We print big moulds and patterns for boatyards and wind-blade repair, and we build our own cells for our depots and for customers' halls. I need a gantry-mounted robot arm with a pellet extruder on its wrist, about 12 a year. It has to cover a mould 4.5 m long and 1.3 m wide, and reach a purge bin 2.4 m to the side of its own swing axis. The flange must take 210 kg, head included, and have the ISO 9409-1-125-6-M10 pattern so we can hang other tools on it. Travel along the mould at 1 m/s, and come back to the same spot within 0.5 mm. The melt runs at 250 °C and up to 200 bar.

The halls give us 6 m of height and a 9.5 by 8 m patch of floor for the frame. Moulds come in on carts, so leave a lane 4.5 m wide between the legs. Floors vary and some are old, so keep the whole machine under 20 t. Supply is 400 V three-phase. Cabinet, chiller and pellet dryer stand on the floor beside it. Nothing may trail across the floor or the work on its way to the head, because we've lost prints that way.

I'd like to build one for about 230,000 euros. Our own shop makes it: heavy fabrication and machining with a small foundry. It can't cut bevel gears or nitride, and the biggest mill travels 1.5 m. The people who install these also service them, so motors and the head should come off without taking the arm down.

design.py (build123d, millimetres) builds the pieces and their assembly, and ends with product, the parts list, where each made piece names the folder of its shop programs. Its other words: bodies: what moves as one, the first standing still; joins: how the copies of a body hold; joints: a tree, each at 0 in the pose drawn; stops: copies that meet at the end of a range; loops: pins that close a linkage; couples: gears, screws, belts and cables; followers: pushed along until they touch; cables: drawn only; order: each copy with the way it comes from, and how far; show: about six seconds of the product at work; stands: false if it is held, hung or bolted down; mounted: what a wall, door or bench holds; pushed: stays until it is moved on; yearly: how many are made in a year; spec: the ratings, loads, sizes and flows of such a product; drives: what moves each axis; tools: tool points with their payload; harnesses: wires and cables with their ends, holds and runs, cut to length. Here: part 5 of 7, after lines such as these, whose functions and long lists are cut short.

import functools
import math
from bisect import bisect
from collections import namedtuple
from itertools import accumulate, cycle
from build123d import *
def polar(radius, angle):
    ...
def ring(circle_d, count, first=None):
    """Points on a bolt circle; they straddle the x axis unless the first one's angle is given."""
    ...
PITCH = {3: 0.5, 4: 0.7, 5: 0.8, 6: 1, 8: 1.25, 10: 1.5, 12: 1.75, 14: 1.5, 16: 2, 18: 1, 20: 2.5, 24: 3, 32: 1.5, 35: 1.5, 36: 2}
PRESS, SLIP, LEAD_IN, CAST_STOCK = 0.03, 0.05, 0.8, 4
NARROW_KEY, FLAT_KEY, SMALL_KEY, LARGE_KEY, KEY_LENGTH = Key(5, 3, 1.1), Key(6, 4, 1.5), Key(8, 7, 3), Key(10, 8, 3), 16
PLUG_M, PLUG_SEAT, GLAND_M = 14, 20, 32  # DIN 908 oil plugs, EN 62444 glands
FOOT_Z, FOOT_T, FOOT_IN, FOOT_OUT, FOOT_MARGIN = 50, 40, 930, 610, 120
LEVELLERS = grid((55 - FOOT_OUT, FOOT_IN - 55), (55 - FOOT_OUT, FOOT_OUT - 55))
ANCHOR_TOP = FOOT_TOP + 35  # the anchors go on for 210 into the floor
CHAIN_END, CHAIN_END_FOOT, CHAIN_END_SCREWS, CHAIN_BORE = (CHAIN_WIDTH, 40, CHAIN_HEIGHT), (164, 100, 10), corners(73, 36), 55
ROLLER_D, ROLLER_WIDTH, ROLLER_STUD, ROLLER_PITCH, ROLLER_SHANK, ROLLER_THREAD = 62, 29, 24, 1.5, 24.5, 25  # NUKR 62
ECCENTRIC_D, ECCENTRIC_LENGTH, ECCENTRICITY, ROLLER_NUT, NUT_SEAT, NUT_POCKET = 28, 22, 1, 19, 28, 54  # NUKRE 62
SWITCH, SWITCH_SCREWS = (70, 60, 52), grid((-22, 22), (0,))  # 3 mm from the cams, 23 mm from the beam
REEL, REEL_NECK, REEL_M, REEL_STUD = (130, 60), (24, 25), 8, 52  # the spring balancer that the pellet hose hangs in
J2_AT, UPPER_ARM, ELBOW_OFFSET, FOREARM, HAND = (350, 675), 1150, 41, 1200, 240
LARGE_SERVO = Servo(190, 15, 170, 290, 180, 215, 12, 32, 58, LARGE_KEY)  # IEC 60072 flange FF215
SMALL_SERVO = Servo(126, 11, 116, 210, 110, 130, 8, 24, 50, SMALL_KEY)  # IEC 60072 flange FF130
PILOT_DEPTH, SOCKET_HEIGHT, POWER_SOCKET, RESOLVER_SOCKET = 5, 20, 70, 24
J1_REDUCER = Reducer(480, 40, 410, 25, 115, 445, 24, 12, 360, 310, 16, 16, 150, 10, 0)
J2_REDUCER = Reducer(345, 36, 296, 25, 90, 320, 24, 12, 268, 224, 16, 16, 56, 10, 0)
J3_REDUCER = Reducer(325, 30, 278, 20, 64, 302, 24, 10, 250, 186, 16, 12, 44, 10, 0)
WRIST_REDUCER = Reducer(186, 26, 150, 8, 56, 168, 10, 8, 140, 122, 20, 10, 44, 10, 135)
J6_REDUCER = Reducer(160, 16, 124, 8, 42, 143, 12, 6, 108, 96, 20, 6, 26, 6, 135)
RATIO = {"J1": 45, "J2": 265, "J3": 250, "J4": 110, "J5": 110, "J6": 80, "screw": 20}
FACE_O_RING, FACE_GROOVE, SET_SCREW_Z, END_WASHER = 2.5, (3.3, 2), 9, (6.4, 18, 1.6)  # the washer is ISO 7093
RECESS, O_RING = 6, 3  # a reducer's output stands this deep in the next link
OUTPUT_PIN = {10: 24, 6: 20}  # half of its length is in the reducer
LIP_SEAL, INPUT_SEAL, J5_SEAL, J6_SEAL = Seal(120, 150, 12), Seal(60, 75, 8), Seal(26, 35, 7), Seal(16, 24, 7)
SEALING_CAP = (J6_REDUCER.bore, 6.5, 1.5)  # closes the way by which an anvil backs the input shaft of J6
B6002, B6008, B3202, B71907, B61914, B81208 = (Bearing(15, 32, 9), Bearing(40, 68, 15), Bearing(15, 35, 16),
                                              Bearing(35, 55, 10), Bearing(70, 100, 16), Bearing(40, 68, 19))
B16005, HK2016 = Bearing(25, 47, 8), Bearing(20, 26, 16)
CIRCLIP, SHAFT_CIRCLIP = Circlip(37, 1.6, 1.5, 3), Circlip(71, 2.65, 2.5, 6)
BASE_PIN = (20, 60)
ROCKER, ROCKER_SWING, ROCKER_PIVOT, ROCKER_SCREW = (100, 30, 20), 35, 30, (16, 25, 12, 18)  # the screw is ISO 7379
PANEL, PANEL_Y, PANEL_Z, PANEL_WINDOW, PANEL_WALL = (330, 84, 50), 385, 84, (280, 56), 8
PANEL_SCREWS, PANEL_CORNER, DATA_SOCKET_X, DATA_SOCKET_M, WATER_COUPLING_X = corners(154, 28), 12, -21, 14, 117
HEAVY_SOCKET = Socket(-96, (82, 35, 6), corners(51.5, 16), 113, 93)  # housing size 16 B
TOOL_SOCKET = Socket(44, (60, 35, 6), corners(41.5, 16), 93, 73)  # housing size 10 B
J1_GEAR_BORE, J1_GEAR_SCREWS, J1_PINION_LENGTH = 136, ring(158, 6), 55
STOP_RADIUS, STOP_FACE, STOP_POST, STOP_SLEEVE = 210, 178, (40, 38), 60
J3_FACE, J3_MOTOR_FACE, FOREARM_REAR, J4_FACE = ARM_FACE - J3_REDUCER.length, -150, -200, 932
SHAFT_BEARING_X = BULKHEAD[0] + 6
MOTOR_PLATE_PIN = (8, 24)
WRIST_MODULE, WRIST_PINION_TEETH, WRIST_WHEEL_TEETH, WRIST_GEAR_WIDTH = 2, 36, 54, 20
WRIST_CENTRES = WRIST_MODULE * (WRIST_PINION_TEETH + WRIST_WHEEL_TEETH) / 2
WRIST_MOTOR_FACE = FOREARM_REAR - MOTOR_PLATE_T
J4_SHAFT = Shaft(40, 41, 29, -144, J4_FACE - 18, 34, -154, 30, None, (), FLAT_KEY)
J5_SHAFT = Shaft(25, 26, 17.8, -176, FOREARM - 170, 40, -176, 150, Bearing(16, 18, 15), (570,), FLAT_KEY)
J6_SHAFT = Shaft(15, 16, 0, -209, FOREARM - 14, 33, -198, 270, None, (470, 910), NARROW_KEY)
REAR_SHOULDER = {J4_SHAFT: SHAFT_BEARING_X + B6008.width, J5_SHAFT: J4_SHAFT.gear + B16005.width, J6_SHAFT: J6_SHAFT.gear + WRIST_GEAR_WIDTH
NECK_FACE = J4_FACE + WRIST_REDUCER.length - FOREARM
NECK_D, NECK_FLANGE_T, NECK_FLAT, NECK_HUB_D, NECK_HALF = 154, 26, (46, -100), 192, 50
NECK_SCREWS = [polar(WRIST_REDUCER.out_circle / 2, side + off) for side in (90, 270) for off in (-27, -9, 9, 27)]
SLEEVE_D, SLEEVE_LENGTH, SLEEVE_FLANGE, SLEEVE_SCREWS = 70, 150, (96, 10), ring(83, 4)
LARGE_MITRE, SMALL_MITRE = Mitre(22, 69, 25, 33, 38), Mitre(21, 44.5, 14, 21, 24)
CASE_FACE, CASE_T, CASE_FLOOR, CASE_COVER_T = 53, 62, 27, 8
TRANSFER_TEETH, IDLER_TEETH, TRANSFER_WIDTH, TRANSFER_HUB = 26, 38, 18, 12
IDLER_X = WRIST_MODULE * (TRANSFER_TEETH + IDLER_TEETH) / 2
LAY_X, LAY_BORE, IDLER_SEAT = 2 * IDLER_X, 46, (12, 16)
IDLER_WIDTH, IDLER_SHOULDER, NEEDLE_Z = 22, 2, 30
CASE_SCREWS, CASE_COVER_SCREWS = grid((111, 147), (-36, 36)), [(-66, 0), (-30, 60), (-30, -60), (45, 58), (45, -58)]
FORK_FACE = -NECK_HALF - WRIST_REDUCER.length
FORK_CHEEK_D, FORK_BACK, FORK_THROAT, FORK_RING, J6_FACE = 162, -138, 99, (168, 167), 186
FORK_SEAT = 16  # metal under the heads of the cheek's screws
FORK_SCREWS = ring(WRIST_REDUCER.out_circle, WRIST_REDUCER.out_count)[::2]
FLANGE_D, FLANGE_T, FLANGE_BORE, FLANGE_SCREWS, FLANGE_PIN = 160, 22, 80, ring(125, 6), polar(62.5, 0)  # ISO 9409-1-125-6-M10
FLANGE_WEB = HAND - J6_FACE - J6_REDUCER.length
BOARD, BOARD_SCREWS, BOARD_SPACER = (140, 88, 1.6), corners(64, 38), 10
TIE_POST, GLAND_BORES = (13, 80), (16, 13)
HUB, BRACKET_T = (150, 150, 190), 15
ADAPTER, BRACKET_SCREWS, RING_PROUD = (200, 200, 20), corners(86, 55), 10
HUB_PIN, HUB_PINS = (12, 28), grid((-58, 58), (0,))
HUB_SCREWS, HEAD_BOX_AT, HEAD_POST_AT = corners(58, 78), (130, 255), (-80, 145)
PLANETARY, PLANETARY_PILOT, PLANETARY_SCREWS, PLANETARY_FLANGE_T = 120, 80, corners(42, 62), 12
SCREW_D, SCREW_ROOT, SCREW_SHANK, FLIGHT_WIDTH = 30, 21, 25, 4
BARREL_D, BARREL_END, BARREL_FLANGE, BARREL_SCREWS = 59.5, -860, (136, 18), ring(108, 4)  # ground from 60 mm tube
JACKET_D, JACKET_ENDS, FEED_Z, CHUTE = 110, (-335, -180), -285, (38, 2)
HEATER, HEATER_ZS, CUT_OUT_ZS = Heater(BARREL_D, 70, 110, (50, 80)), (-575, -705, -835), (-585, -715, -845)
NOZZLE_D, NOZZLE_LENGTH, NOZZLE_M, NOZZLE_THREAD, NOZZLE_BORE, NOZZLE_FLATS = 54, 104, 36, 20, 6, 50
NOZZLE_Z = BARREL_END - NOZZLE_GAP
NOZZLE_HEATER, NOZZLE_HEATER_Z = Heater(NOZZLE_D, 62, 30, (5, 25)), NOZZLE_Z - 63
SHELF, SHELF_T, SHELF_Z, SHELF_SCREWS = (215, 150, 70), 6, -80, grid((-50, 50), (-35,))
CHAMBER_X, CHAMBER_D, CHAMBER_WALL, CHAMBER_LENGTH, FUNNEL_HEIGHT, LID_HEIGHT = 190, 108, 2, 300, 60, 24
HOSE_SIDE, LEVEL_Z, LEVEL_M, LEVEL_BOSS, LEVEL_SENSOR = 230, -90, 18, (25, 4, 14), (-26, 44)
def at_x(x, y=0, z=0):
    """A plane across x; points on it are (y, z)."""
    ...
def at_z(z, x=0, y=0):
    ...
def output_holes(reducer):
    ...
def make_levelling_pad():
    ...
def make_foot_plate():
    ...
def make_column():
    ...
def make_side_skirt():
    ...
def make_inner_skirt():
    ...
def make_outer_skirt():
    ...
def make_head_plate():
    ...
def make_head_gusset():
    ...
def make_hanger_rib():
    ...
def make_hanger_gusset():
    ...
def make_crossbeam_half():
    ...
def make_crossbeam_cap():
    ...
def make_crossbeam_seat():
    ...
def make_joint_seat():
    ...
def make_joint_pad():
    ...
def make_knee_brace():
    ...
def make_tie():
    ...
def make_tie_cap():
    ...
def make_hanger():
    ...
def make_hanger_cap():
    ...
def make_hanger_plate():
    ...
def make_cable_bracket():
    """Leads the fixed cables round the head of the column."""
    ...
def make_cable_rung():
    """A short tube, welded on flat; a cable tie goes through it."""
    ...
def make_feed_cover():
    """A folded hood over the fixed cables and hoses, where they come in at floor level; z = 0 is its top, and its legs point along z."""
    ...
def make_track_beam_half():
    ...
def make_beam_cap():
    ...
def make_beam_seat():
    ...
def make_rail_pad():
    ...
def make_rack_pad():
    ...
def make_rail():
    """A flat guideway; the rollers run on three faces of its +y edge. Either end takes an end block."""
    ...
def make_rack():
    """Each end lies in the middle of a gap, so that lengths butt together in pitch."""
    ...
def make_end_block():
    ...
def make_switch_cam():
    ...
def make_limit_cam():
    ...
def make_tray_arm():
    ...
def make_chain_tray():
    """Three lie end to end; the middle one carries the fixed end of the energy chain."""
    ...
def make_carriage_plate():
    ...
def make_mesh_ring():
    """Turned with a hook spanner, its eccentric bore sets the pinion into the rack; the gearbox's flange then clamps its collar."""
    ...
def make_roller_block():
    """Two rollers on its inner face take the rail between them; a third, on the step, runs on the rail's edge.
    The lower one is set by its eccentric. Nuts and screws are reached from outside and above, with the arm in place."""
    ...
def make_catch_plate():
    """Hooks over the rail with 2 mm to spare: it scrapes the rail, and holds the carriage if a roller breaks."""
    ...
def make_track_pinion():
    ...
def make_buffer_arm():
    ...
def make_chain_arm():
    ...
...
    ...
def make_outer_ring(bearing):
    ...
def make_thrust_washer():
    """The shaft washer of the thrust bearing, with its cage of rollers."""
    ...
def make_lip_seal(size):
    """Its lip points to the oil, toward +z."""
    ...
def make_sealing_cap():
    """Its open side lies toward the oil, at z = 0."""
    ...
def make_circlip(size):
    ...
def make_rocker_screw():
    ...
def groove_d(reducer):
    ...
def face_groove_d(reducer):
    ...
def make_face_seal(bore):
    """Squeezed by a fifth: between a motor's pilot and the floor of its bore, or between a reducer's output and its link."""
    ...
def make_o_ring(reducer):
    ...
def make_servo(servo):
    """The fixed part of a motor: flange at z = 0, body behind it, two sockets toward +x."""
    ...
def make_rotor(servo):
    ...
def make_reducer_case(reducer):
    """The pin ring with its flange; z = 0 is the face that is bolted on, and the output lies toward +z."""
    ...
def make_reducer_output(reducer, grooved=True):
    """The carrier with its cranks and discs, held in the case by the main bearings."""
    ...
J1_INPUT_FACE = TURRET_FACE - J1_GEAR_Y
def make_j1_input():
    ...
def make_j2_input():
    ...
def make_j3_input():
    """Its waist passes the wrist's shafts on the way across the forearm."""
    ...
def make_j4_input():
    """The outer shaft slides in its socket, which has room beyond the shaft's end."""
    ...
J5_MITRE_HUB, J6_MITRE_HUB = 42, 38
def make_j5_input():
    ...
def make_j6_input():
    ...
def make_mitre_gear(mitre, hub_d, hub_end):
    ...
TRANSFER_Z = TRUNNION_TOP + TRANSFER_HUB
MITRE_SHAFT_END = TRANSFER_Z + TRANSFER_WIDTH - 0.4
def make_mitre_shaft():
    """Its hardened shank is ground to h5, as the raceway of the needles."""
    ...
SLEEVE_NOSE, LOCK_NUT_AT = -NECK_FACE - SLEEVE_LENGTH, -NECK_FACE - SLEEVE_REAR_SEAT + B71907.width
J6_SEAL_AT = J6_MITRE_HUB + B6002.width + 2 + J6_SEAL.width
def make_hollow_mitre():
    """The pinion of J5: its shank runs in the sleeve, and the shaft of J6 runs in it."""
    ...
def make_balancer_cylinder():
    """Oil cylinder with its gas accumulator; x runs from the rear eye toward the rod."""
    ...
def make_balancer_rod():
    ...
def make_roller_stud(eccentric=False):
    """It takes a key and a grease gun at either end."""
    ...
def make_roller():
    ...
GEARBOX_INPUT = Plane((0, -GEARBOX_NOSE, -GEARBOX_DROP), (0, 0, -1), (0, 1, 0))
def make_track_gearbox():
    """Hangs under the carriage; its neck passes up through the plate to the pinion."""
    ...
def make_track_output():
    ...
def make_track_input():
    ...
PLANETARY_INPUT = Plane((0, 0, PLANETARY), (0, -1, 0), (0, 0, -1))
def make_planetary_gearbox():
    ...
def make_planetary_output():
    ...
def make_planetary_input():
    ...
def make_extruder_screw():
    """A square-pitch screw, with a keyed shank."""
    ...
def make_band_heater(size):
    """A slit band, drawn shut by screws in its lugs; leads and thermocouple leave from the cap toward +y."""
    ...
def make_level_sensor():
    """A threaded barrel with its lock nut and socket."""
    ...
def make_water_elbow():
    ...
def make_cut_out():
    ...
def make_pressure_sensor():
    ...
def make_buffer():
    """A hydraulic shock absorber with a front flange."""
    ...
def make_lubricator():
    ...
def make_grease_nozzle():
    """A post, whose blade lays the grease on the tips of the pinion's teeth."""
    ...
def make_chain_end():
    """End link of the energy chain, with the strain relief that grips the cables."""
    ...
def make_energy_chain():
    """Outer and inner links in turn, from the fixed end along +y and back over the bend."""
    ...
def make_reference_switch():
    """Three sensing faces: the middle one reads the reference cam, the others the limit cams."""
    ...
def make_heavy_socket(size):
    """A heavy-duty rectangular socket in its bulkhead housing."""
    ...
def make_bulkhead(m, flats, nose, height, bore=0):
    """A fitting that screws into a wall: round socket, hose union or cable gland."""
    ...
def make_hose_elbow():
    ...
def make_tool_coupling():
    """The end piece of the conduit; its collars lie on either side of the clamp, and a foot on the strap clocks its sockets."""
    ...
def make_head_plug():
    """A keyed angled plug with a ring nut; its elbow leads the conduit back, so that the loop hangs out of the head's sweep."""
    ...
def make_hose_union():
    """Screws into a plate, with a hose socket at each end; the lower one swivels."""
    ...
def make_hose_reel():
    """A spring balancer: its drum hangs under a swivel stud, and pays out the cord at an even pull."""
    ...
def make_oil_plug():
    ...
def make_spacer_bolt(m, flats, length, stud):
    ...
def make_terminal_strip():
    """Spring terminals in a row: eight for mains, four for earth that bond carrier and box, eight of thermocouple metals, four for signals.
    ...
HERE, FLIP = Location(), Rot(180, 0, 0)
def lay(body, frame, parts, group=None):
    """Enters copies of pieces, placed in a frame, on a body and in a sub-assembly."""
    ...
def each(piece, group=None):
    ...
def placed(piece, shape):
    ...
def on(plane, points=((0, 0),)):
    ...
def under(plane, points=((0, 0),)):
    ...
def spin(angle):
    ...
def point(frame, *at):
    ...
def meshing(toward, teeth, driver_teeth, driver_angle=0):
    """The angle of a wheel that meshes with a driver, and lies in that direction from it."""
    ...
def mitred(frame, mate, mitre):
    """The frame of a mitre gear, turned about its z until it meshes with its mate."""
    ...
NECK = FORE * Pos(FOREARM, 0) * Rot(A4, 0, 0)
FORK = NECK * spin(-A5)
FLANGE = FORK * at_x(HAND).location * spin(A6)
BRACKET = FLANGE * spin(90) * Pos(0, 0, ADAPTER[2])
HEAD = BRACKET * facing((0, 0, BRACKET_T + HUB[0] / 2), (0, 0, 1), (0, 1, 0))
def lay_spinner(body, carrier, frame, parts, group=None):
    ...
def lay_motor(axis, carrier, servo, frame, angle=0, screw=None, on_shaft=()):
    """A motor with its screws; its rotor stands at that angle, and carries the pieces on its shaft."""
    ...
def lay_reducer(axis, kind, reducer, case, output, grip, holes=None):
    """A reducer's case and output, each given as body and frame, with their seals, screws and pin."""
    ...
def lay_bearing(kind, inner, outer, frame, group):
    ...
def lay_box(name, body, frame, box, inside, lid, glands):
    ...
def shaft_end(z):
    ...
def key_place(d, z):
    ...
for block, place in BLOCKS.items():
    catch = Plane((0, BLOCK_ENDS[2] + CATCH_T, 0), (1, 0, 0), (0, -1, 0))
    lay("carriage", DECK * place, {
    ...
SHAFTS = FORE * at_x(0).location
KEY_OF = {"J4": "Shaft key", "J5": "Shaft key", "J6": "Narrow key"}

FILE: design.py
for axis, shaft in (("J4", J4_SHAFT), ("J5", J5_SHAFT), ("J6", J6_SHAFT)):
    lay_spinner(f"{axis} shaft", "forearm", SHAFTS, {f"{axis} shaft": at_z(shaft.rear), f"{axis} wheel": at_z(shaft.gear),
                                                     KEY_OF[axis]: [key_place(shaft.d, x) for x in shaft_keys(shaft)]})
    lay(f"{axis} shaft", SHAFTS, {f"{axis} shaft bush": [at_z(REAR_SHOULDER[shaft])] if shaft.bush else [],
                                  f"{axis} steady ring": [at_z(shaft.rear + along) for along in shaft.rings]})
    lay_motor(axis, "forearm", SMALL_SERVO, SHAFTS * Pos(*polar(WRIST_CENTRES, shaft.motor), WRIST_MOTOR_FACE) * spin(-90),
              meshing(shaft.motor, WRIST_PINION_TEETH, WRIST_WHEEL_TEETH) + 90, on_shaft={f"{axis} pinion": at_z(PILOT_DEPTH)})
lay_bearing("Shaft bearing", "J4 shaft", "forearm", SHAFTS * Pos(0, 0, SHAFT_BEARING_X), "forearm")
lay("forearm", SHAFTS, {"Shaft circlip": at_z(SHAFT_BEARING_X - SHAFT_CIRCLIP.t)})
lay_bearing("Wheel bearing", "J5 shaft", "J4 shaft", SHAFTS * Pos(0, 0, J4_SHAFT.gear), "forearm")
lay_bearing("Pilot bearing", "J6 shaft", "forearm", SHAFTS * Pos(0, 0, J6_SHAFT.rear), "forearm")
lay("J4 shaft", SHAFTS, {"J4 reducer input": at_z(J4_FACE), "J5 shaft seal": at_z(J4_FACE + WRIST_REDUCER.length / 2 - J5_SEAL.width)}, "J4")

# ---------------------------------------------------------------- Wrist
APEX = SHAFTS * Pos(0, 0, FOREARM) * FLIP
CASE = FORK * Pos(0, 0, CASE_FACE)
lay_reducer("J4", "Wrist", WRIST_REDUCER, ("forearm", SHAFTS * Pos(0, 0, J4_FACE)), ("neck", NECK * at_x(J4_FACE - FOREARM).location),
            NECK_FLANGE_T, NECK_SCREWS)
lay("neck", NECK, {"Wrist neck": HERE, "Bearing sleeve": at_x(NECK_FACE), "Sleeve screw": under(at_x(NECK_FACE + 6), SLEEVE_SCREWS)})
lay("J5 shaft", APEX, {"J5 mitre pinion": HERE, "Shaft nut": at_z(LOCK_NUT_AT), "J6 shaft seal": under(at_z(J6_SEAL_AT))})
lay("J6 shaft", APEX, {"J6 mitre pinion": HERE})
for name, z in (("sleeve front", SLEEVE_NOSE), ("sleeve rear", LOCK_NUT_AT - B71907.width)):
    lay_bearing("Sleeve bearing", "J5 shaft", "neck", APEX * Pos(0, 0, z), name)
lay_bearing("Pilot bearing", "J6 shaft", "J5 shaft", APEX * Pos(0, 0, J6_MITRE_HUB), "neck")
lay_reducer("J5", "Wrist", WRIST_REDUCER, ("neck", NECK * FLIP * Pos(0, 0, NECK_HALF)), ("fork", FORK * FLIP * Pos(0, 0, NECK_HALF)),
            FORK_SEAT, FORK_SCREWS)
lay_spinner("J5 input", "neck", mitred(NECK * FLIP, APEX, LARGE_MITRE), {"J5 reducer input": at_z(NECK_HALF), "J5 mitre wheel": HERE}, "J5")
lay("fork", FORK, {"Wrist fork": HERE, "Oil plug": under(at_z(FORK_FACE - 26))})
lay("fork", CASE, {"Gear case": HERE, "Gear cover": at_z(CASE_T), "Oil plug": at_z(CASE_T + CASE_COVER_T), "Idler pin": at_z(CASE_FLOOR, IDLER_X),
                   "Input seal": at_z(CASE_SEAL_Z),
                   "Gear case screw": on(at_z(CASE_T + CASE_COVER_T), CASE_SCREWS), "Gear cover screw": on(at_z(CASE_T + CASE_COVER_T), CASE_COVER_SCREWS)})
lay_bearing("Support bearing", "neck", "fork", CASE, "fork")
CROSS_SHAFT = mitred(FORK, APEX, SMALL_MITRE)
IDLER_ANGLE = meshing(0, IDLER_TEETH, TRANSFER_TEETH, (FORK.inverse() * CROSS_SHAFT).orientation.Z)
LAY_SHAFT = FORK * Pos(LAY_X, 0) * spin(meshing(0, TRANSFER_TEETH, IDLER_TEETH, IDLER_ANGLE))
IDLER_AT = CASE * Pos(IDLER_X, 0, CASE_FLOOR + IDLER_LIFT)
lay_spinner("idler", "fork", IDLER_AT, {"Idler": Pos(0, 0, -IDLER_SHOULDER) * spin(IDLER_ANGLE), "Circlip": at_z(B3202.width)})
lay_bearing("Gear bearing", "fork", "idler", IDLER_AT, "idler")
lay("fork", IDLER_AT, shaft_end(B3202.width), "idler")
for body, holder, frame in (("cross shaft", "neck", CROSS_SHAFT), ("lay shaft", "fork", LAY_SHAFT)):
    lay_spinner(body, "fork", frame, {"J6 mitre shaft": HERE, "Gear spacer": at_z(TRUNNION_TOP), "Transfer gear": at_z(TRANSFER_Z),
                                      "Narrow key": key_place(B3202.bore, TRANSFER_Z + TRANSFER_WIDTH / 2), **shaft_end(TRANSFER_Z + TRANSFER_WIDTH)})
    lay_bearing("Gear bearing", body, holder, frame * Pos(0, 0, CASE_FACE), body)
    lay(holder, frame, {"Needle bearing": at_z(NEEDLE_Z), "Circlip": at_z(TRUNNION_TOP)}, body)
lay_reducer("J6", "J6", J6_REDUCER, ("fork", FORK * at_x(J6_FACE).location), ("head", FLANGE * Pos(0, 0, J6_FACE - HAND)), FLANGE_WEB - 7)
lay_spinner("J6 input", "fork", mitred(FORK * at_x(LAY_X).location, LAY_SHAFT, SMALL_MITRE),
            {"J6 reducer input": at_z(J6_FACE - LAY_X), "J6 mitre pinion": HERE}, "J6")

# ---------------------------------------------------------------- Head
HEAD_BOX = BRACKET * Pos(*HEAD_BOX_AT, BRACKET_T) * spin(90)
CHAMBER_RIM = HEAD * Pos(CHAMBER_X, 0, SHELF_Z + SHELF_T + FUNNEL_HEIGHT + CHAMBER_LENGTH)
lay("head", FLANGE, {"Tool flange": HERE, "Adapter plate": spin(90), "Centring ring": HERE, "Flange pin": at_z(-RING_PROUD, *FLANGE_PIN),
                     "Adapter screw": on(at_z(ADAPTER[2] - 11), FLANGE_SCREWS)})
lay("head", BRACKET, {"Head bracket": HERE, "Bracket screw": on(at_z(BRACKET_T), BRACKET_SCREWS), "Hub screw": under(at_z(0), HUB_SCREWS),
                      "Hub pin": on(at_z(BRACKET_T - HUB_PIN[1] / 2), HUB_PINS), "Tie post": under(at_z(0, *HEAD_POST_AT))})
lay("head", HEAD, {
    "Head hub": HERE, "Planetary gearbox": at_z(HUB_END), "Planetary screw": on(at_z(HUB_END + PLANETARY_FLANGE_T), PLANETARY_SCREWS),
    "Thrust housing washer": at_z(-5), "Barrel flange": at_z(-HUB_END), "Barrel": HERE,
    "Barrel screw": under(at_z(-HUB_END - BARREL_FLANGE[1]), BARREL_SCREWS), "Nozzle": at_z(NOZZLE_Z), "Nozzle heater": at_z(NOZZLE_HEATER_Z),
    "Pressure sensor": Pos(0, 0, NOZZLE_Z) * SENSOR_PORT.location, "Feed jacket": HERE, "Jacket screw": JACKET_SCREWS,
    "Water elbow": on(at_z(JACKET_ENDS[1]), WATER_WAYS), "Water plug": WATER_PLUG,
    "Band heater": [at_z(z) for z in HEATER_ZS], "Cut-out": CUT_OUTS, "Oil plug": HUB_PORT, "Heat shield": HERE, "Shield screw": SHIELD_SCREWS,
    "Chamber shelf": at_z(SHELF_Z, HUB[0] / 2), "Shelf screw": on(at_x(HUB[0] / 2 + SHELF_T), SHELF_SCREWS),
    "Chute": CHUTE_AXIS.offset(CHUTE_ENDS[0]), "Funnel": at_z(SHELF_Z + SHELF_T, CHAMBER_X)})
lay("head", CHAMBER_RIM, {"Pellet chamber": HERE, "Chamber lid": HERE, "Chamber screw": LID_SCREWS, "Hose elbow": Pos(0, 0, LID_HEIGHT) * spin(HOSE_SIDE),
                          "Sensor boss": LEVEL_PORT, "Level sensor": LEVEL_PORT.offset(LEVEL_BOSS[2])})
lay_spinner("screw", "head", HEAD, {"Extruder screw": HERE, "Drive sleeve": HERE, "Planetary output": at_z(HUB_END),
                                    "Sleeve set screw": SLEEVE_SET_SCREW.offset((SCREW_SHANK - SLIP) / 2 - 12),
                                    "Thrust shaft washer": at_z(-B81208.width)})
lay_bearing("Shaft bearing", "screw", "head", HEAD * Pos(0, 0, LOWER_BEARING_Z), "head")
lay_motor("screw", "head", SMALL_SERVO, HEAD * Pos(0, 0, HUB_END) * PLANETARY_INPUT.location, on_shaft={"Planetary input": HERE})
lay_box("terminal box", "head", HEAD_BOX, "Terminal box", "Terminal strip", "Terminal box lid", ("Large gland", "Small gland"))

CAP_SCREWS = {  # ISO 4762, class 12.9: thread, length
    "Rail screw": (12, 40), "End block screw": (16, 90), "Tray screw": (6, 10), "Block screw": (12, 200), "Catch screw": (10, 25),
    "Gearbox screw": (16, 40), "Buffer arm screw": (16, 90), "Chain arm screw": (12, 45), "Post screw": (8, 20), "Chain end screw": (6, 16),
    "Switch screw": (6, 16), "Large motor screw": (12, 30), "Elbow motor screw": (12, 35), "Small motor screw": (8, 25),
    "J1 case screw": (12, 60), "J2 case screw": (12, 55), "J3 case screw": (10, 50), "Wrist case screw": (8, 40), "J6 case screw": (6, 25),
    "J1 output screw": (16, 50), "J2 output screw": (16, 55), "J3 output screw": (12, 50), "J4 output screw": (10, 45),
    "J5 output screw": (10, 35), "J6 output screw": (6, 16), "Centre gear screw": (8, 25), "Connector box screw": (6, 60),
    "Socket screw": (4, 12), "Box screw": (6, 16), "Lid screw": (4, 12), "Board screw": (3, 6), "Clamp screw": (8, 90),
    "Balancer screw": (16, 90), "Earth screw": (8, 12), "End screw": (6, 12), "Cover screw": (6, 12), "Motor plate screw": (10, 30),
    "Pad screw": (8, 20), "Sleeve screw": (5, 12), "Gear case screw": (8, 80), "Gear cover screw": (6, 20), "Bracket screw": (12, 35),
    "Hub screw": (10, 30), "Planetary screw": (8, 25), "Barrel screw": (12, 40), "Shelf screw": (8, 20), "Shield screw": (4, 10),
    "Chamber screw": (4, 10), "Step screw": (12, 110), "Buffer screw": (8, 25), "Rocker block screw": (16, 50), "Stop screw": (16, 60),
    "J2 sector screw": (12, 70), "J3 sector screw": (10, 65), "Adapter screw": (10, 25), "Hose arm screw": (12, 30),
}


def cap_screws(piece):
    return placed(piece, make_cap_screw(*CAP_SCREWS[piece]))


if __name__ == "__main__":
    assembly = Compound(children=[
        *placed("Levelling pad", make_levelling_pad()),  # Levelling pad
        *placed("Foot plate", make_foot_plate()),  # Foot plate
        *placed("Column", make_column()),  # Column
        *placed("Side skirt", make_side_skirt()),  # Side skirt
        *placed("Inner skirt", make_inner_skirt()),  # Inner skirt
        *placed("Outer skirt", make_outer_skirt()),  # Outer skirt
        *placed("Head plate", make_head_plate()),  # Head plate
        *placed("Head gusset", make_head_gusset()),  # Head gusset
        *placed("Crossbeam half", make_crossbeam_half()),  # Crossbeam half
        *placed("Crossbeam cap", make_crossbeam_cap()),  # Crossbeam cap
        *placed("Crossbeam seat", make_crossbeam_seat()),  # Crossbeam seat
        *placed("Joint seat", make_joint_seat()),  # Joint seat
        *placed("Joint pad", make_joint_pad()),  # Joint pad
        *placed("Knee brace", make_knee_brace()),  # Knee brace
        *placed("Tie", make_tie()),  # Tie
        *placed("Tie cap", make_tie_cap()),  # Tie cap
        *placed("Hanger", make_hanger()),  # Hanger
        *placed("Hanger cap", make_hanger_cap()),  # Hanger cap
        *placed("Hanger plate", make_hanger_plate()),  # Hanger plate
        *placed("Hanger rib", make_hanger_rib()),  # Hanger rib
        *placed("Hanger gusset", make_hanger_gusset()),  # Hanger gusset
        *placed("Cable bracket", make_cable_bracket()),  # Cable bracket
        *placed("Cable rung", make_cable_rung()),  # Cable rung
        *placed("Feed cover", make_feed_cover()),  # Feed cover
        *placed("Track beam half", make_track_beam_half()),  # Track beam half
        *placed("Beam cap", make_beam_cap()),  # Beam cap
        *placed("Beam seat", make_beam_seat()),  # Beam seat
        *placed("Rail pad", make_rail_pad()),  # Rail pad
        *placed("Rack pad", make_rack_pad()),  # Rack pad
        *placed("Rail", make_rail()),  # Rail
        *placed("Rack", make_rack()),  # Rack
        *placed("End block", make_end_block()),  # End block
        *placed("Switch cam", make_switch_cam()),  # Switch cam
        *placed("Limit cam", make_limit_cam()),  # Limit cam
        *placed("Tray arm", make_tray_arm()),  # Tray arm
        *placed("Chain tray", make_chain_tray()),  # Chain tray
        *placed("Carriage plate", make_carriage_plate()),  # Carriage plate
        *placed("Mesh ring", make_mesh_ring()),  # Mesh ring
        *placed("Roller block", make_roller_block()),  # Roller block
        *placed("Catch plate", make_catch_plate()),  # Catch plate
        *placed("Track pinion", make_track_pinion()),  # Track pinion
        *placed("Buffer arm", make_buffer_arm()),  # Buffer arm
        *placed("Chain arm", make_chain_arm()),  # Chain arm
        *placed("Chain mast", make_chain_mast()),  # Chain mast
        *placed("Driver plate", make_driver_plate()),  # Driver plate
        *placed("Hose arm", make_hose_arm()),  # Hose arm
        *placed("Hose jib", make_hose_jib()),  # Hose jib
        *placed("Switch post", make_switch_post()),  # Switch post
        *placed("Base", make_base()),  # Base
        *placed("Connector box", make_connector_box()),  # Connector box
        *placed("Rocker block", make_rocker_block()),  # Rocker block
        *placed("Stop rocker", make_stop_rocker()),  # Stop rocker
        *placed("Turret", make_turret()),  # Turret
        *placed("Cable tube", make_cable_tube()),  # Cable tube
        *placed("Centre gear", make_centre_gear()),  # Centre gear
        *placed("J1 pinion", make_j1_pinion()),  # J1 pinion
        *placed("Side plate", make_side_plate()),  # Side plate
        *placed("Balancer pin", make_balancer_pin()),  # Balancer pin
        *placed("Balancer washer", make_balancer_washer()),  # Balancer washer
        *placed("Upper arm", make_upper_arm()),  # Upper arm
        *placed("Stop post", make_stop_post()),  # Stop post
        *placed("J2 stop sector", make_j2_stop_sector()),  # J2 stop sector
        *placed("J3 stop sector", make_j3_stop_sector()),  # J3 stop sector
        *placed("Shoulder cover", make_shoulder_cover()),  # Shoulder cover
        *placed("Elbow cover", make_elbow_cover()),  # Elbow cover
        *placed("Forearm", make_forearm()),  # Forearm
        *placed("J3 seal cover", make_j3_seal_cover()),  # J3 seal cover
        *placed("J4 seal cover", make_j4_seal_cover()),  # J4 seal cover
        *placed("Motor plate", make_motor_plate()),  # Motor plate
        *placed("J4 shaft", make_j4_shaft()),  # J4 shaft
        *placed("J5 shaft", make_j5_shaft()),  # J5 shaft
        *placed("J6 shaft", make_j6_shaft()),  # J6 shaft
        *placed("J4 wheel", make_j4_wheel()),  # J4 wheel
        *placed("J5 wheel", make_j5_wheel()),  # J5 wheel
        *placed("J6 wheel", make_j6_wheel()),  # J6 wheel
        *placed("J4 pinion", make_j4_pinion()),  # J4 pinion
        *placed("J5 pinion", make_j5_pinion()),  # J5 pinion
        *placed("J6 pinion", make_j6_pinion()),  # J6 pinion
        *placed("J5 steady ring", make_j5_steady_ring()),  # J5 steady ring
        *placed("J6 steady ring", make_j6_steady_ring()),  # J6 steady ring
        *placed("Wrist neck", make_wrist_neck()),  # Wrist neck
        *placed("Bearing sleeve", make_bearing_sleeve()),  # Bearing sleeve
        *placed("Wrist fork", make_wrist_fork()),  # Wrist fork
        *placed("Gear case", make_gear_case()),  # Gear case
        *placed("Gear cover", make_gear_cover()),  # Gear cover
        *placed("Transfer gear", make_transfer_gear()),  # Transfer gear
        *placed("Gear spacer", make_gear_spacer()),  # Gear spacer
        *placed("Idler", make_idler()),  # Idler
        *placed("Idler pin", make_idler_pin()),  # Idler pin
        *placed("Tool flange", make_tool_flange()),  # Tool flange
        *placed("Twin clamp", make_twin_clamp()),  # Twin clamp
        *placed("End clamp", make_end_clamp()),  # End clamp
        *placed("Dress plate", make_dress_plate()),  # Dress plate
        *placed("Wrist strap", make_wrist_strap()),  # Wrist strap
        *placed("Junction box", make_junction_box()),  # Junction box
        *placed("Box lid", make_box_lid()),  # Box lid
        *placed("Terminal box", make_junction_box()),  # Terminal box
        *placed("Terminal box lid", make_box_lid()),  # Terminal box lid
        *placed("Resolver board", make_resolver_board()),  # Resolver board
        *placed("Adapter plate", make_adapter_plate()),  # Adapter plate
        *placed("Head bracket", make_head_bracket()),  # Head bracket
        *placed("Centring ring", make_centring_ring()),  # Centring ring
        *placed("Head hub", make_head_hub()),  # Head hub
        *placed("Drive sleeve", make_drive_sleeve()),  # Drive sleeve
        *placed("Barrel flange", make_barrel_flange()),  # Barrel flange
        *placed("Barrel", make_barrel()),  # Barrel
        *placed("Nozzle", make_nozzle()),  # Nozzle
        *placed("Feed jacket", make_feed_jacket()),  # Feed jacket
        *placed("Heat shield", make_heat_shield()),  # Heat shield
        *placed("Chamber shelf", make_chamber_shelf()),  # Chamber shelf
        *placed("Chute", make_chute()),  # Chute
        *placed("Funnel", make_funnel()),  # Funnel
        *placed("Pellet chamber", make_pellet_chamber()),  # Pellet chamber
        *placed("Sensor boss", make_sensor_boss()),  # Sensor boss
        *placed("Chamber lid", make_chamber_lid()),  # Chamber lid
        *placed("Large motor", make_servo(LARGE_SERVO)),  # Large motor
        *placed("Large rotor", make_rotor(LARGE_SERVO)),  # Large rotor
        *placed("Small motor", make_servo(SMALL_SERVO)),  # Small motor
        *placed("Small rotor", make_rotor(SMALL_SERVO)),  # Small rotor
        *placed("Extruder motor", make_servo(SMALL_SERVO)),  # Extruder motor
        *placed("Extruder rotor", make_rotor(SMALL_SERVO)),  # Extruder rotor
        *placed("J1 reducer case", make_reducer_case(J1_REDUCER)),  # J1 reducer case
        *placed("J1 reducer output", make_reducer_output(J1_REDUCER)),  # J1 reducer output
        *placed("J1 reducer input", make_j1_input()),  # J1 reducer input
        *placed("J2 reducer case", make_reducer_case(J2_REDUCER)),  # J2 reducer case
        *placed("J2 reducer output", make_reducer_output(J2_REDUCER)),  # J2 reducer output
        *placed("J2 reducer input", make_j2_input()),  # J2 reducer input
        *placed("J3 reducer case", make_reducer_case(J3_REDUCER)),  # J3 reducer case
        *placed("J3 reducer output", make_reducer_output(J3_REDUCER)),  # J3 reducer output
        *placed("J3 reducer input", make_j3_input()),  # J3 reducer input
        *placed("J4 reducer case", make_reducer_case(WRIST_REDUCER)),  # J4 reducer case
        *placed("J4 reducer output", make_reducer_output(WRIST_REDUCER)),  # J4 reducer output
        *placed("J4 reducer input", make_j4_input()),  # J4 reducer input
        *placed("J5 reducer case", make_reducer_case(WRIST_REDUCER)),  # J5 reducer case
        *placed("J5 reducer output", make_reducer_output(WRIST_REDUCER)),  # J5 reducer output
        *placed("J5 reducer input", make_j5_input()),  # J5 reducer input
        *placed("J6 reducer case", make_reducer_case(J6_REDUCER)),  # J6 reducer case
        *placed("J6 reducer output", make_reducer_output(J6_REDUCER, grooved=False)),  # J6 reducer output
        *placed("J6 reducer input", make_j6_input()),  # J6 reducer input
        *placed("J1 seal", make_o_ring(J1_REDUCER)),  # J1 seal
        *placed("J2 seal", make_o_ring(J2_REDUCER)),  # J2 seal
        *placed("J3 seal", make_o_ring(J3_REDUCER)),  # J3 seal
        *placed("Wrist seal", make_o_ring(WRIST_REDUCER)),  # Wrist seal
        *placed("J6 seal", make_o_ring(J6_REDUCER)),  # J6 seal
        *placed("J1 output seal", make_face_seal(face_groove_d(J1_REDUCER))),  # J1 output seal
        *placed("J2 output seal", make_face_seal(face_groove_d(J2_REDUCER))),  # J2 output seal
        *placed("J3 output seal", make_face_seal(face_groove_d(J3_REDUCER))),  # J3 output seal
        *placed("Wrist output seal", make_face_seal(face_groove_d(WRIST_REDUCER))),  # Wrist output seal
        *placed("Shaft bearing inner ring", make_inner_ring(B6008)),  # Shaft bearing inner ring
        *placed("Shaft bearing outer ring", make_outer_ring(B6008)),  # Shaft bearing outer ring
        *placed("Wheel bearing inner ring", make_inner_ring(B16005)),  # Wheel bearing inner ring
        *placed("Wheel bearing outer ring", make_outer_ring(B16005)),  # Wheel bearing outer ring
        *placed("Pilot bearing inner ring", make_inner_ring(B6002)),  # Pilot bearing inner ring
        *placed("Pilot bearing outer ring", make_outer_ring(B6002)),  # Pilot bearing outer ring
        *placed("Sleeve bearing inner ring", make_inner_ring(B71907)),  # Sleeve bearing inner ring
        *placed("Sleeve bearing outer ring", make_outer_ring(B71907)),  # Sleeve bearing outer ring
        *placed("Support bearing inner ring", make_inner_ring(B61914)),  # Support bearing inner ring
        *placed("Support bearing outer ring", make_outer_ring(B61914)),  # Support bearing outer ring
        *placed("Gear bearing inner ring", make_inner_ring(B3202)),  # Gear bearing inner ring
        *placed("Gear bearing outer ring", make_outer_ring(B3202)),  # Gear bearing outer ring
        *placed("Thrust shaft washer", make_thrust_washer()),  # Thrust shaft washer
        *placed("Thrust housing washer", make_ring(B81208.bore + 2, B81208.outside, 5)),  # Thrust housing washer
        *placed("Needle bearing", make_bush(HK2016)),  # Needle bearing
        *placed("J5 shaft bush", make_bush(J5_SHAFT.bush)),  # J5 shaft bush
        *placed("Shaft nut", make_shaft_nut()),  # Shaft nut
        *placed("Circlip", make_circlip(CIRCLIP)),  # Circlip
        *placed("Shaft circlip", make_circlip(SHAFT_CIRCLIP)),  # Shaft circlip
        *placed("Shaft key", make_key(FLAT_KEY)),  # Shaft key
        *placed("Narrow key", make_key(NARROW_KEY)),  # Narrow key
        *placed("Lip seal", make_lip_seal(LIP_SEAL)),  # Lip seal
        *placed("Input seal", make_lip_seal(INPUT_SEAL)),  # Input seal
        *placed("J5 shaft seal", make_lip_seal(J5_SEAL)),  # J5 shaft seal
        *placed("J6 shaft seal", make_lip_seal(J6_SEAL)),  # J6 shaft seal
        *placed("Sealing cap", make_sealing_cap()),  # Sealing cap
        *placed("Oil plug", make_oil_plug()),  # Oil plug
        *placed("J5 mitre pinion", make_hollow_mitre()),  # J5 mitre pinion
        *placed("J5 mitre wheel", make_mitre_gear(LARGE_MITRE, 40, J5_MITRE_HUB)),  # J5 mitre wheel
        *placed("J6 mitre pinion", make_mitre_gear(SMALL_MITRE, 26, J6_MITRE_HUB)),  # J6 mitre pinion
        *placed("J6 mitre shaft", make_mitre_shaft()),  # J6 mitre shaft
        *placed("Balancer cylinder", make_balancer_cylinder()),  # Balancer cylinder
        *placed("Balancer rod", make_balancer_rod()),  # Balancer rod
        *placed("Roller stud", make_roller_stud()),  # Roller stud
        *placed("Roller", make_roller()),  # Roller
        *placed("Eccentric roller stud", make_roller_stud(eccentric=True)),  # Eccentric roller stud
        *placed("Eccentric roller", make_roller()),  # Eccentric roller
        *placed("Roller nut", make_nut(ROLLER_STUD, ROLLER_NUT)),  # Roller nut
        *placed("Track gearbox", make_track_gearbox()),  # Track gearbox
        *placed("Track gearbox output", make_track_output()),  # Track gearbox output
        *placed("Track gearbox input", make_track_input()),  # Track gearbox input
        *placed("Planetary gearbox", make_planetary_gearbox()),  # Planetary gearbox
        *placed("Planetary output", make_planetary_output()),  # Planetary output
        *placed("Planetary input", make_planetary_input()),  # Planetary input
        *placed("Extruder screw", make_extruder_screw()),  # Extruder screw
        *placed("Band heater", make_band_heater(HEATER)),  # Band heater
        *placed("Nozzle heater", make_band_heater(NOZZLE_HEATER)),  # Nozzle heater
        *placed("Pressure sensor", make_pressure_sensor()),  # Pressure sensor
        *placed("Level sensor", make_level_sensor()),  # Level sensor
        *placed("Water elbow", make_water_elbow()),  # Water elbow
        *placed("Water plug", make_oil_plug()),  # Water plug
        *placed("Buffer", make_buffer()),  # Buffer

        *placed("Stop sleeve", make_ring(STOP_POST[0] - 0.9, STOP_SLEEVE, STOP_POST[1] - 2)),  # Stop sleeve
        *placed("Rocker screw", make_rocker_screw()),  # Rocker screw
        *placed("Chain end", make_chain_end()),  # Chain end
        *placed("Energy chain", make_energy_chain()),  # Energy chain
        *placed("Anchor", make_stud(24, ANCHOR_TOP)),  # Anchor
        *placed("Lubricator", make_lubricator()),  # Lubricator
        *placed("Grease nozzle", make_grease_nozzle()),  # Grease nozzle
        *placed("Cut-out", make_cut_out()),  # Cut-out
        *placed("End washer", make_ring(*END_WASHER)),  # End washer
        *placed("Large motor seal", make_face_seal(LARGE_SERVO.pilot - 6)),  # Large motor seal
        *placed("Small motor seal", make_face_seal(SMALL_SERVO.pilot - 6)),  # Small motor seal
        *placed("Reference switch", make_reference_switch()),  # Reference switch
        *placed("Heavy socket", make_heavy_socket(HEAVY_SOCKET)),  # Heavy socket
        *placed("Tool socket", make_heavy_socket(TOOL_SOCKET)),  # Tool socket
        *placed("Data socket", make_bulkhead(DATA_SOCKET_M, 24, 20, 22)),  # Data socket
        *placed("Water coupling", make_bulkhead(GLAND_M, 38, 30, 30)),  # Water coupling
        *placed("Hose elbow", make_hose_elbow()),  # Hose elbow
        *placed("Hose union", make_hose_union()),  # Hose union
        *placed("Hose reel", make_hose_reel()),  # Hose reel
        *placed("Tool coupling", make_tool_coupling()),  # Tool coupling
        *placed("Head plug", make_head_plug()),  # Head plug
        *placed("Large gland", make_bulkhead(GLAND_M, 38, 36, 28, GLAND_BORES[0])),  # Large gland
        *placed("Small gland", make_bulkhead(GLAND_M, 38, 36, 28, GLAND_BORES[1])),  # Small gland
        *placed("Tie post", make_spacer_bolt(8, *TIE_POST, 12)),  # Tie post
        *placed("Board spacer", make_spacer_bolt(3, 5.5, BOARD_SPACER, 5)),  # Board spacer
        *placed("Terminal strip", make_terminal_strip()),  # Terminal strip
        *placed("Levelling screw", make_bolt(24, 100)),  # Levelling screw
        *placed("Head bolt", make_bolt(24, 70)),  # Head bolt
        *placed("Hanger bolt", make_bolt(24, 55)),  # Hanger bolt
        *placed("Joint bolt", make_bolt(20, 40)),  # Joint bolt
        *placed("Base bolt", make_bolt(24, 70)),  # Base bolt
        *placed("Post nut", make_nut(8, 6.8)),  # Post nut
        *placed("Reel nut", make_nut(REEL_M, 6.8)),  # Reel nut
        *placed("Lock nut", make_nut(24, 21.5)),  # Lock nut
        *placed("Anchor nut", make_nut(24, 21.5)),  # Anchor nut
        *placed("Side plate screw", make_countersunk_screw(8, 25)),  # Side plate screw
        *placed("Jacket screw", make_set_screw(8, 25)),  # Jacket screw
        *placed("Pinion set screw", make_set_screw(6, 8)),  # Pinion set screw
        *placed("Sleeve set screw", make_set_screw(6, 20)),  # Sleeve set screw
        *placed("Base pin", make_dowel(*BASE_PIN)),  # Base pin
        *placed("Motor plate pin", make_dowel(*MOTOR_PLATE_PIN)),  # Motor plate pin
        *placed("Flange pin", make_dowel(10, ADAPTER[2] + 2 * RING_PROUD)),  # Flange pin
        *placed("Hub pin", make_dowel(*HUB_PIN)),  # Hub pin
        *placed("Output pin", make_diamond_pin(10, OUTPUT_PIN[10], OUTPUT_PIN[10] / 2)),  # Output pin
        *placed("J6 output pin", make_diamond_pin(6, OUTPUT_PIN[6], OUTPUT_PIN[6] / 2)),  # J6 output pin
        *cap_screws("Rail screw"),  # Rail screw
        *cap_screws("End block screw"),  # End block screw
        *cap_screws("Tray screw"),  # Tray screw
        *cap_screws("Block screw"),  # Block screw
        *cap_screws("Step screw"),  # Step screw
        *cap_screws("Catch screw"),  # Catch screw
        *cap_screws("Gearbox screw"),  # Gearbox screw
        *cap_screws("Buffer arm screw"),  # Buffer arm screw
        *cap_screws("Buffer screw"),  # Buffer screw
        *cap_screws("Rocker block screw"),  # Rocker block screw
        *cap_screws("Stop screw"),  # Stop screw
        *cap_screws("J2 sector screw"),  # J2 sector screw
        *cap_screws("J3 sector screw"),  # J3 sector screw
        *cap_screws("Chain arm screw"),  # Chain arm screw
        *cap_screws("Hose arm screw"),  # Hose arm screw
        *cap_screws("Post screw"),  # Post screw
        *cap_screws("Chain end screw"),  # Chain end screw
        *cap_screws("Switch screw"),  # Switch screw
        *cap_screws("Large motor screw"),  # Large motor screw
        *cap_screws("Elbow motor screw"),  # Elbow motor screw
        *cap_screws("Small motor screw"),  # Small motor screw
        *cap_screws("J1 case screw"),  # J1 case screw
        *cap_screws("J2 case screw"),  # J2 case screw
        *cap_screws("J3 case screw"),  # J3 case screw
        *cap_screws("Wrist case screw"),  # Wrist case screw
        *cap_screws("J6 case screw"),  # J6 case screw
        *cap_screws("J1 output screw"),  # J1 output screw
        *cap_screws("J2 output screw"),  # J2 output screw
        *cap_screws("J3 output screw"),  # J3 output screw
        *cap_screws("J4 output screw"),  # J4 output screw
        *cap_screws("J5 output screw"),  # J5 output screw
        *cap_screws("J6 output screw"),  # J6 output screw
        *cap_screws("Centre gear screw"),  # Centre gear screw
        *cap_screws("Connector box screw"),  # Connector box screw
        *cap_screws("Socket screw"),  # Socket screw
        *cap_screws("Box screw"),  # Box screw
        *cap_screws("Lid screw"),  # Lid screw
        *cap_screws("Board screw"),  # Board screw
        *cap_screws("Clamp screw"),  # Clamp screw
        *cap_screws("Balancer screw"),  # Balancer screw
        *cap_screws("Earth screw"),  # Earth screw
        *cap_screws("End screw"),  # End screw
        *cap_screws("Cover screw"),  # Cover screw
        *cap_screws("Motor plate screw"),  # Motor plate screw
        *cap_screws("Pad screw"),  # Pad screw
        *cap_screws("Sleeve screw"),  # Sleeve screw
        *cap_screws("Gear case screw"),  # Gear case screw
        *cap_screws("Gear cover screw"),  # Gear cover screw
        *cap_screws("Bracket screw"),  # Bracket screw
        *cap_screws("Adapter screw"),  # Adapter screw
        *cap_screws("Hub screw"),  # Hub screw
        *cap_screws("Planetary screw"),  # Planetary screw
        *cap_screws("Barrel screw"),  # Barrel screw
        *cap_screws("Shelf screw"),  # Shelf screw
        *cap_screws("Shield screw"),  # Shield screw
        *cap_screws("Chamber screw"),  # Chamber screw
    ])


# ================================================================ Pieces
S355, C45, ALLOY, GEAR_STEEL = "structural steel S355", "steel C45", "alloy steel 42CrMo4", "case-hardening steel 16MnCr5"
IRON, AL, AL_SHEET, STAINLESS, ACETAL = "ductile iron", "aluminium 6061-T6", "aluminium 5052-H32", "stainless steel 304", "acetal (POM)"
GREY, DARK, SILVER, WHITE, RED, BLACK = "#aeb1b4 paint", "#55585b paint", "#c9cbce paint", "#f0ece8 paint", "#8e1420 paint", "black paint"
BRIGHT, BLACKENED, ANODISED = "steel", "blackened steel", "grey anodised aluminium"
MADE = {  # material, finish, and the piece whose shape it shares
    "Levelling pad": (S355, BLACK), "Foot plate": (S355, DARK), "Column": (S355, GREY), "Side skirt": (S355, GREY), "Inner skirt": (S355, GREY),
    "Outer skirt": (S355, GREY), "Head plate": (S355, GREY), "Head gusset": (S355, GREY), "Crossbeam half": (S355, GREY),
    "Crossbeam cap": (S355, GREY), "Crossbeam seat": (S355, GREY), "Joint seat": (S355, GREY), "Joint pad": (S355, GREY),
    "Knee brace": (S355, GREY), "Tie": (S355, GREY), "Tie cap": (S355, GREY), "Hanger": (S355, GREY), "Hanger cap": (S355, GREY),
    "Hanger plate": (S355, GREY), "Hanger rib": (S355, GREY), "Hanger gusset": (S355, GREY), "Cable bracket": (S355, GREY),
    "Cable rung": (S355, GREY), "Track beam half": (S355, GREY), "Beam cap": (S355, GREY), "Beam seat": (S355, GREY), "Rail pad": (S355, GREY),
    "Rail": (C45, BRIGHT), "Rack": (C45, BRIGHT), "End block": (S355, GREY), "Switch cam": (S355, DARK), "Tray arm": (S355, GREY),
    "Chain tray": ("steel DC01", BLACK), "Carriage plate": (S355, RED), "Roller block": (C45, BLACKENED), "Catch plate": (S355, BLACKENED),
    "Track pinion": (GEAR_STEEL, BRIGHT), "Buffer arm": (S355, RED), "Chain arm": (S355, RED), "Chain mast": (S355, RED),
    "Driver plate": (S355, RED), "Switch post": (S355, BLACK), "Base": (IRON, BLACK), "Connector box": (AL, BLACK), "Turret": (IRON, WHITE),
    "Cable tube": (C45, BLACKENED), "Centre gear": (GEAR_STEEL, BRIGHT), "J1 pinion": (GEAR_STEEL, BRIGHT), "Side plate": (S355, BLACK),
    "Balancer pin": (ALLOY, BLACKENED), "Balancer washer": (ALLOY, BLACKENED), "Upper arm": (IRON, WHITE), "Shoulder cover": (AL_SHEET, WHITE),
    "Elbow cover": (AL_SHEET, WHITE), "Forearm": ("aluminium A356", WHITE), "Motor plate": (AL, WHITE), "J4 shaft": (C45, BRIGHT),
    "J5 shaft": (C45, BRIGHT), "J6 shaft": (C45, BRIGHT), "J4 wheel": (GEAR_STEEL, BRIGHT), "J5 wheel": (GEAR_STEEL, BRIGHT),
    "J6 wheel": (GEAR_STEEL, BRIGHT), "J4 pinion": (GEAR_STEEL, BRIGHT), "J5 pinion": (GEAR_STEEL, BRIGHT), "J6 pinion": (GEAR_STEEL, BRIGHT),
    "J5 steady ring": ("phosphor bronze", "bronze"), "J6 steady ring": ("phosphor bronze", "bronze"), "Wrist neck": (IRON, WHITE),
    "Bearing sleeve": (C45, BRIGHT), "Wrist fork": (IRON, WHITE), "Gear case": ("aluminium 7075-T6", WHITE), "Gear cover": (AL, WHITE),
    "Transfer gear": (GEAR_STEEL, BRIGHT), "Gear spacer": (C45, BRIGHT), "Idler": (GEAR_STEEL, BRIGHT), "Idler pin": (ALLOY, BRIGHT),
    "Tool flange": (C45, BLACKENED), "Twin clamp": (ACETAL, "black plastic"), "End clamp": (ACETAL, "#1c3f94 plastic"),
    "Dress plate": (S355, BLACK), "Wrist strap": (S355, BLACK), "Junction box": (AL, BLACK), "Box lid": (AL_SHEET, BLACK),
    "Terminal box": (AL, SILVER, "junction_box"), "Terminal box lid": (AL_SHEET, SILVER, "box_lid"), "Resolver board": ("FR4", "green plastic"),
    "Head bracket": (AL, ANODISED), "Centring ring": (C45, BLACKENED), "Head hub": (AL, ANODISED), "Drive sleeve": (ALLOY, BRIGHT),
    "Barrel flange": (ALLOY, BLACKENED), "Barrel": (ALLOY, BLACKENED), "Nozzle": ("brass C360", "brass"), "Feed jacket": (AL, "aluminium"),
    "Heat shield": (STAINLESS, "stainless steel"), "Chamber shelf": (STAINLESS, "stainless steel"), "Chute": (STAINLESS, "stainless steel"),
    "Funnel": (STAINLESS, "stainless steel"), "Pellet chamber": (STAINLESS, "stainless steel"), "Chamber lid": (AL, "aluminium"),
    "Rack pad": (S355, GREY), "Limit cam": (S355, GREY), "Mesh ring": (C45, BLACKENED), "Rocker block": (C45, BLACKENED),
    "Stop rocker": (ALLOY, BLACKENED), "Stop post": (ALLOY, BLACKENED), "J2 stop sector": (S355, WHITE), "J3 stop sector": (S355, WHITE),
    "J3 seal cover": (AL, "aluminium"), "J4 seal cover": (AL, "aluminium"), "Adapter plate": (AL, ANODISED), "Sensor boss": (STAINLESS, "stainless steel"),
    "Hose arm": (S355, RED), "Hose jib": (S355, RED), "Feed cover": (S355, GREY),
}
STANDARD = {
    "Levelling screw": "ISO4017 M24x100", "Head bolt": "ISO4017 M24x70", "Hanger bolt": "ISO4017 M24x55", "Joint bolt": "ISO4017 M20x40",
    "Base bolt": "ISO4017 M24x70", "Post nut": "ISO4032 M8", "Lock nut": "ISO4032 M24", "Anchor nut": "ISO4032 M24",
    "Side plate screw": "ISO10642 M8x25", "Jacket screw": "ISO4026 M8x25", "Pinion set screw": "ISO4026 M6x8",
    "Sleeve set screw": "ISO4026 M6x20", "Base pin": "ISO2338 20x60", "Motor plate pin": "ISO2338 8x24", "Flange pin": "ISO2338 10x40",
    "Hub pin": "ISO2338 12x28", "Reel nut": "ISO4032 M8",
}


def threads(m, plane, points, depth, male=False, fine=None):
    return [{"male": male, "d": m, "pitch": fine or PITCH[m], "from": point(place, 0, 0, 0), "to": point(place, 0, 0, -depth)} for place in on(plane, points)]


def stud(m, length, z=0, fine=None):
    return threads(m, at_z(z), [(0, 0)], length, True, fine)


def bought(name, kg, finish=BRIGHT, material="steel", **more):
    return {"bought": name, "grams": round(1000 * kg, 1), "finish": finish, "material": material, **more}


PIECES = {name: {"folder": (shape or [name.lower().replace(" ", "_")])[0], "material": material, "finish": finish}
          for name, (material, finish, *shape) in MADE.items()}
PIECES["Foot plate"]["threads"] = threads(24, at_z(FOOT_T), LEVELLERS, FOOT_T)
PIECES["Barrel"]["threads"] = threads(NOZZLE_M, at_z(BARREL_END), [(0, 0)], -NOZZLE_THREAD - 2)
PIECES["Nozzle"]["threads"] = stud(NOZZLE_M, NOZZLE_THREAD - 4, NOZZLE_THREAD)
PIECES |= {name: {"bought": size} for name, size in STANDARD.items()}
PIECES |= {name: {"bought": f"ISO4762 M{m}x{length}"} for name, (m, length) in CAP_SCREWS.items()}
for size, rating, kg, finish in (("Large", "6 kW, 24 N m, 12 A", 27, BLACK), ("Small", "2.8 kW, 8 N m, 6 A", 11, BLACK),
                                 ("Extruder", "2.5 kW, 8 N m, 5 A", 11, SILVER)):
    name = f"AC servo motor 400 V, {rating}, with resolver and 24 V holding brake"
    PIECES |= {f"{size} motor": bought(name, 0.72 * kg, finish), f"{size} rotor": bought(name, 0.28 * kg)}
for axis, reducer, rated, masses, finish in (
        ("J1", J1_REDUCER, 4200, (38, 55, 4), BLACK), ("J2", J2_REDUCER, 5400, (21, 40, 1.4), WHITE), ("J3", J3_REDUCER, 4900, (16, 32, 2.4), WHITE),
        ("J4", WRIST_REDUCER, 1000, (3.6, 6.6, 0.7), BLACK), ("J5", WRIST_REDUCER, 1000, (3.6, 6.6, 0.6), WHITE), ("J6", J6_REDUCER, 600, (2.2, 2.7, 0.3), WHITE)):
    name = f"cycloidal reducer for {axis}, {RATIO[axis]}:1, {rated} N m, with main bearings and seals"
    tapped = threads(reducer.out_screw, at_z(reducer.length), output_holes(reducer), 2 * reducer.out_screw)
    PIECES |= {f"{axis} reducer case": bought(name, masses[0], finish), f"{axis} reducer output": bought(name, masses[1], threads=tapped),
               f"{axis} reducer input": bought(name, masses[2])}
PIECES["J1 reducer input"]["threads"] = threads(8, at_z(J1_INPUT_FACE), J1_GEAR_SCREWS, -15)
for kind, reducer in (("J1", J1_REDUCER), ("J2", J2_REDUCER), ("J3", J3_REDUCER), ("Wrist", WRIST_REDUCER), ("J6", J6_REDUCER)):
    PIECES[f"{kind} seal"] = {"bought": f"ORING {groove_d(reducer):g}x{O_RING}", "material": "rubber FKM"}
    if each(f"{kind} output seal"):
        PIECES[f"{kind} output seal"] = {"bought": f"ORING {face_groove_d(reducer)}x{FACE_O_RING}", "material": "rubber FKM"}
for size, servo in (("Large", LARGE_SERVO), ("Small", SMALL_SERVO)):
    PIECES[f"{size} motor seal"] = {"bought": f"ORING {servo.pilot - 6}x{FACE_O_RING}", "material": "rubber FKM"}
for kind, name, kg in (("Shaft", "deep-groove ball bearing 6008-2RS", 0.19), ("Pilot", "deep-groove ball bearing 6002-2RS", 0.03),
                       ("Sleeve", "angular-contact ball bearing 71907", 0.08), ("Support", "deep-groove ball bearing 61914-2RS", 0.34),
                       ("Gear", "double-row angular-contact ball bearing 3202", 0.07), ("Wheel", "deep-groove ball bearing 16005-2RS", 0.06)):
    PIECES |= {f"{kind} bearing inner ring": bought(name, 0.4 * kg), f"{kind} bearing outer ring": bought(name, 0.6 * kg)}
for kind, name in (("Roller", "cam roller NUKR 62"), ("Eccentric roller", "cam roller with eccentric collar NUKRE 62")):
    PIECES |= {f"{kind} stud": bought(name, 0.3, BLACKENED, threads=stud(ROLLER_STUD, ROLLER_THREAD, -ROLLER_SHANK, ROLLER_PITCH)), kind: bought(name, 0.5)}
# The shop has no machine for bevel teeth, so the mitre gears come from a gear maker, as lapped pairs with straight teeth
J5_MITRES, J6_MITRES = "hardened mitre gear, module 3, 22 teeth", "hardened mitre gear, module 2, 21 teeth"
ANGLE_GEARBOX, PLANETARY_GEARBOX = "right-angle servo gearbox 10:1, 400 N m", "planetary gearbox, size 115, 20:1, 230 N m"
STRUT_UNIT = "hydropneumatic counterbalance cylinder 40 x 260 with 2 l gas vessel, 24 kN (190 bar) out and 29 kN in"
THRUST_BEARING, ENERGY_CHAIN = "cylindrical roller thrust bearing 81208", "energy chain 130 x 76, R 200, with end links and strain relief"
HYBRID = "15 contacts 500 V 10 A, 24 for signals (8 type J) and two self-sealing water couplings"
PIECES |= {
    "Thrust shaft washer": bought(THRUST_BEARING, 0.18), "Thrust housing washer": bought(THRUST_BEARING, 0.09),
    "Needle bearing": bought("drawn-cup needle roller bearing HK 2016, 20x26x16", 0.019),
    "J5 shaft bush": bought("wrapped plain bush 16x18x15", 0.006, "bronze", "bronze"),
    "Shaft nut": bought("slotted lock nut M35x1.5", 0.04, threads=threads(35, at_z(0), [(0, 0)], -8)),
    "Shaft key": bought("parallel key DIN 6885-3 6x4x16", 0.003), "Narrow key": bought("parallel key DIN 6885-3 5x3x16", 0.002),
    "End washer": bought("large washer 6.4x18x1.6", 0.003, "zinc steel"),
    **{name: bought("radial shaft seal {}x{}x{}".format(*size), kg, "black rubber", "rubber FKM") for name, size, kg in (
        ("Lip seal", LIP_SEAL, 0.06), ("Input seal", INPUT_SEAL, 0.018), ("J5 shaft seal", J5_SEAL, 0.005), ("J6 shaft seal", J6_SEAL, 0.003))},
    "Sealing cap": bought("rubber-covered sealing cap {}x{}".format(*SEALING_CAP), 0.006, "black rubber", "rubber FKM"),
    "Output pin": bought("hardened diamond locating pin 10x24", 0.011), "J6 output pin": bought("hardened diamond locating pin 6x20", 0.003),
    "Circlip": bought("circlip DIN 472 35x1.5", 0.003, BLACKENED, "spring steel", flexible=True),
    "Shaft circlip": bought("circlip DIN 472 68x2.5", 0.018, BLACKENED, "spring steel", flexible=True),
    "Rocker screw": bought("shoulder screw 16x25, M12", 0.09, BLACKENED, threads=stud(*ROCKER_SCREW[2:], -ROCKER_SCREW[1])),
    "Stop sleeve": bought("polyurethane buffer sleeve 40x60x36, 90 Shore A", 0.07, "black rubber", "polyurethane rubber"),
    "Oil plug": bought("oil plug DIN 908 M14x1.5 with captive seal", 0.02, "zinc steel", threads=stud(PLUG_M, 10)),
    "J5 mitre pinion": bought(f"{J5_MITRES}, with hollow shank", 1, threads=stud(35, 14, -NECK_FACE - 2)), "J5 mitre wheel": bought(J5_MITRES, 0.3),
    "J6 mitre pinion": bought(J6_MITRES, 0.11),
    "J6 mitre shaft": bought(f"{J6_MITRES}, with shank", 0.22, threads=threads(6, at_z(MITRE_SHAFT_END), [(0, 0)], 13)),
    "Balancer cylinder": bought(STRUT_UNIT, 30, BLACK), "Balancer rod": bought(STRUT_UNIT, 3.5, "chrome"),
    "Roller nut": bought("prevailing-torque nut M24x1.5", 0.1, BLACKENED, threads=threads(ROLLER_STUD, at_z(0), [(0, 0)], -ROLLER_NUT, fine=ROLLER_PITCH)),
    "Track gearbox": bought(ANGLE_GEARBOX, 18, "aluminium", "aluminium", threads=threads(12, GEARBOX_INPUT, ring(LARGE_SERVO.circle, 4), -24)),
    "Track gearbox output": bought(ANGLE_GEARBOX, 6), "Track gearbox input": bought(ANGLE_GEARBOX, 1.7),
    "Planetary gearbox": bought(PLANETARY_GEARBOX, 5.5, DARK, threads=threads(8, PLANETARY_INPUT, ring(SMALL_SERVO.circle, 4), -18)),
    "Planetary output": bought(PLANETARY_GEARBOX, 1.6), "Planetary input": bought(PLANETARY_GEARBOX, 0.5),
    "Extruder screw": bought("nitrided extruder auger 30 mm, 19 turns", 3.2),
    "Band heater": bought("mica band heater 60 x 110, 230 V 800 W, with clamp and type J thermocouple", 0.4, "stainless steel", "stainless steel"),
    "Nozzle heater": bought("sealed band heater 54 x 30, 230 V 250 W, with clamp and type J thermocouple", 0.11, "stainless steel", "stainless steel"),
    "Level sensor": bought("capacitive level sensor M18x1, 24 V, with lock nut and M12 plug", 0.07, "nickel", "brass", threads=stud(LEVEL_M, -LEVEL_SENSOR[0])),
    "Water elbow": bought("push-in swivel elbow M14x1.5 for 6 mm hose, with seal", 0.035, "nickel", "brass", threads=stud(PLUG_M, PANEL_WALL)),
    "Water plug": bought("screw plug DIN 908 M14x1.5 with captive seal", 0.02, "stainless steel", "stainless steel", threads=stud(PLUG_M, 10)),
    "Cut-out": bought("ceramic bimetal thermal cut-out, opens at 320 C, M4 stud", 0.01, "stainless steel", "stainless steel", threads=stud(4, 5)),
    "Pressure sensor": bought("melt pressure sensor 350 bar, M10, with its copper seal", 0.03, "stainless steel", "stainless steel", threads=stud(10, 16)),
    "Anchor": bought("bonded anchor stud M24, its part above the floor", 0.45, "zinc steel", threads=stud(24, ANCHOR_TOP)),
    "Energy chain": bought(ENERGY_CHAIN, 9, "black plastic", "PA6-GF30"),
    "Chain end": bought(ENERGY_CHAIN, 0.9, "black plastic", "aluminium", threads=threads(6, at_z(0), CHAIN_END_SCREWS, -CHAIN_END_FOOT[2])),
    "Buffer": bought("hydraulic safety shock absorber 50 x 80 stroke, 2.8 kJ", 2.4, BLACKENED),  # 1900 kg at full speed, with rotor and drive, bring 2.3 kJ
    "Lubricator": bought("spring lubricator with 400 cm3 cartridge and 6 mm outlet", 0.9, "#e3cdb4 plastic", "PA6", threads=stud(12, 20)),
    "Grease nozzle": bought("grease nozzle for an open pinion, on an M8 post, with 6 mm inlet", 0.2, "brass", "brass", threads=stud(8, 12)),
    "Reference switch": bought("inductive position switch 24 V, three flush heads of 5 mm range, M12 plug", 0.4, BLACK, "aluminium",
                               threads=threads(6, at_z(0), SWITCH_SCREWS, -12)),
    "Heavy socket": bought("heavy-duty bulkhead socket, size 16 B, 40 contacts, 500 V 16 A", 0.28, DARK, "aluminium"),
    "Tool socket": bought("heavy-duty bulkhead socket, size 10 B, three modules: 6 contacts 500 V 16 A, 12 contacts 250 V 10 A, 25 for signals (8 type J)",
                          0.2, DARK, "aluminium"),
    "Data socket": bought("M17 bulkhead socket, 8 contacts", 0.03, "nickel", "brass", threads=stud(DATA_SOCKET_M, PANEL_WALL)),
    "Hose elbow": bought("swivel elbow M32x1.5 for 25 mm hose", 0.15, "aluminium", "aluminium", threads=stud(GLAND_M, PANEL_WALL)),
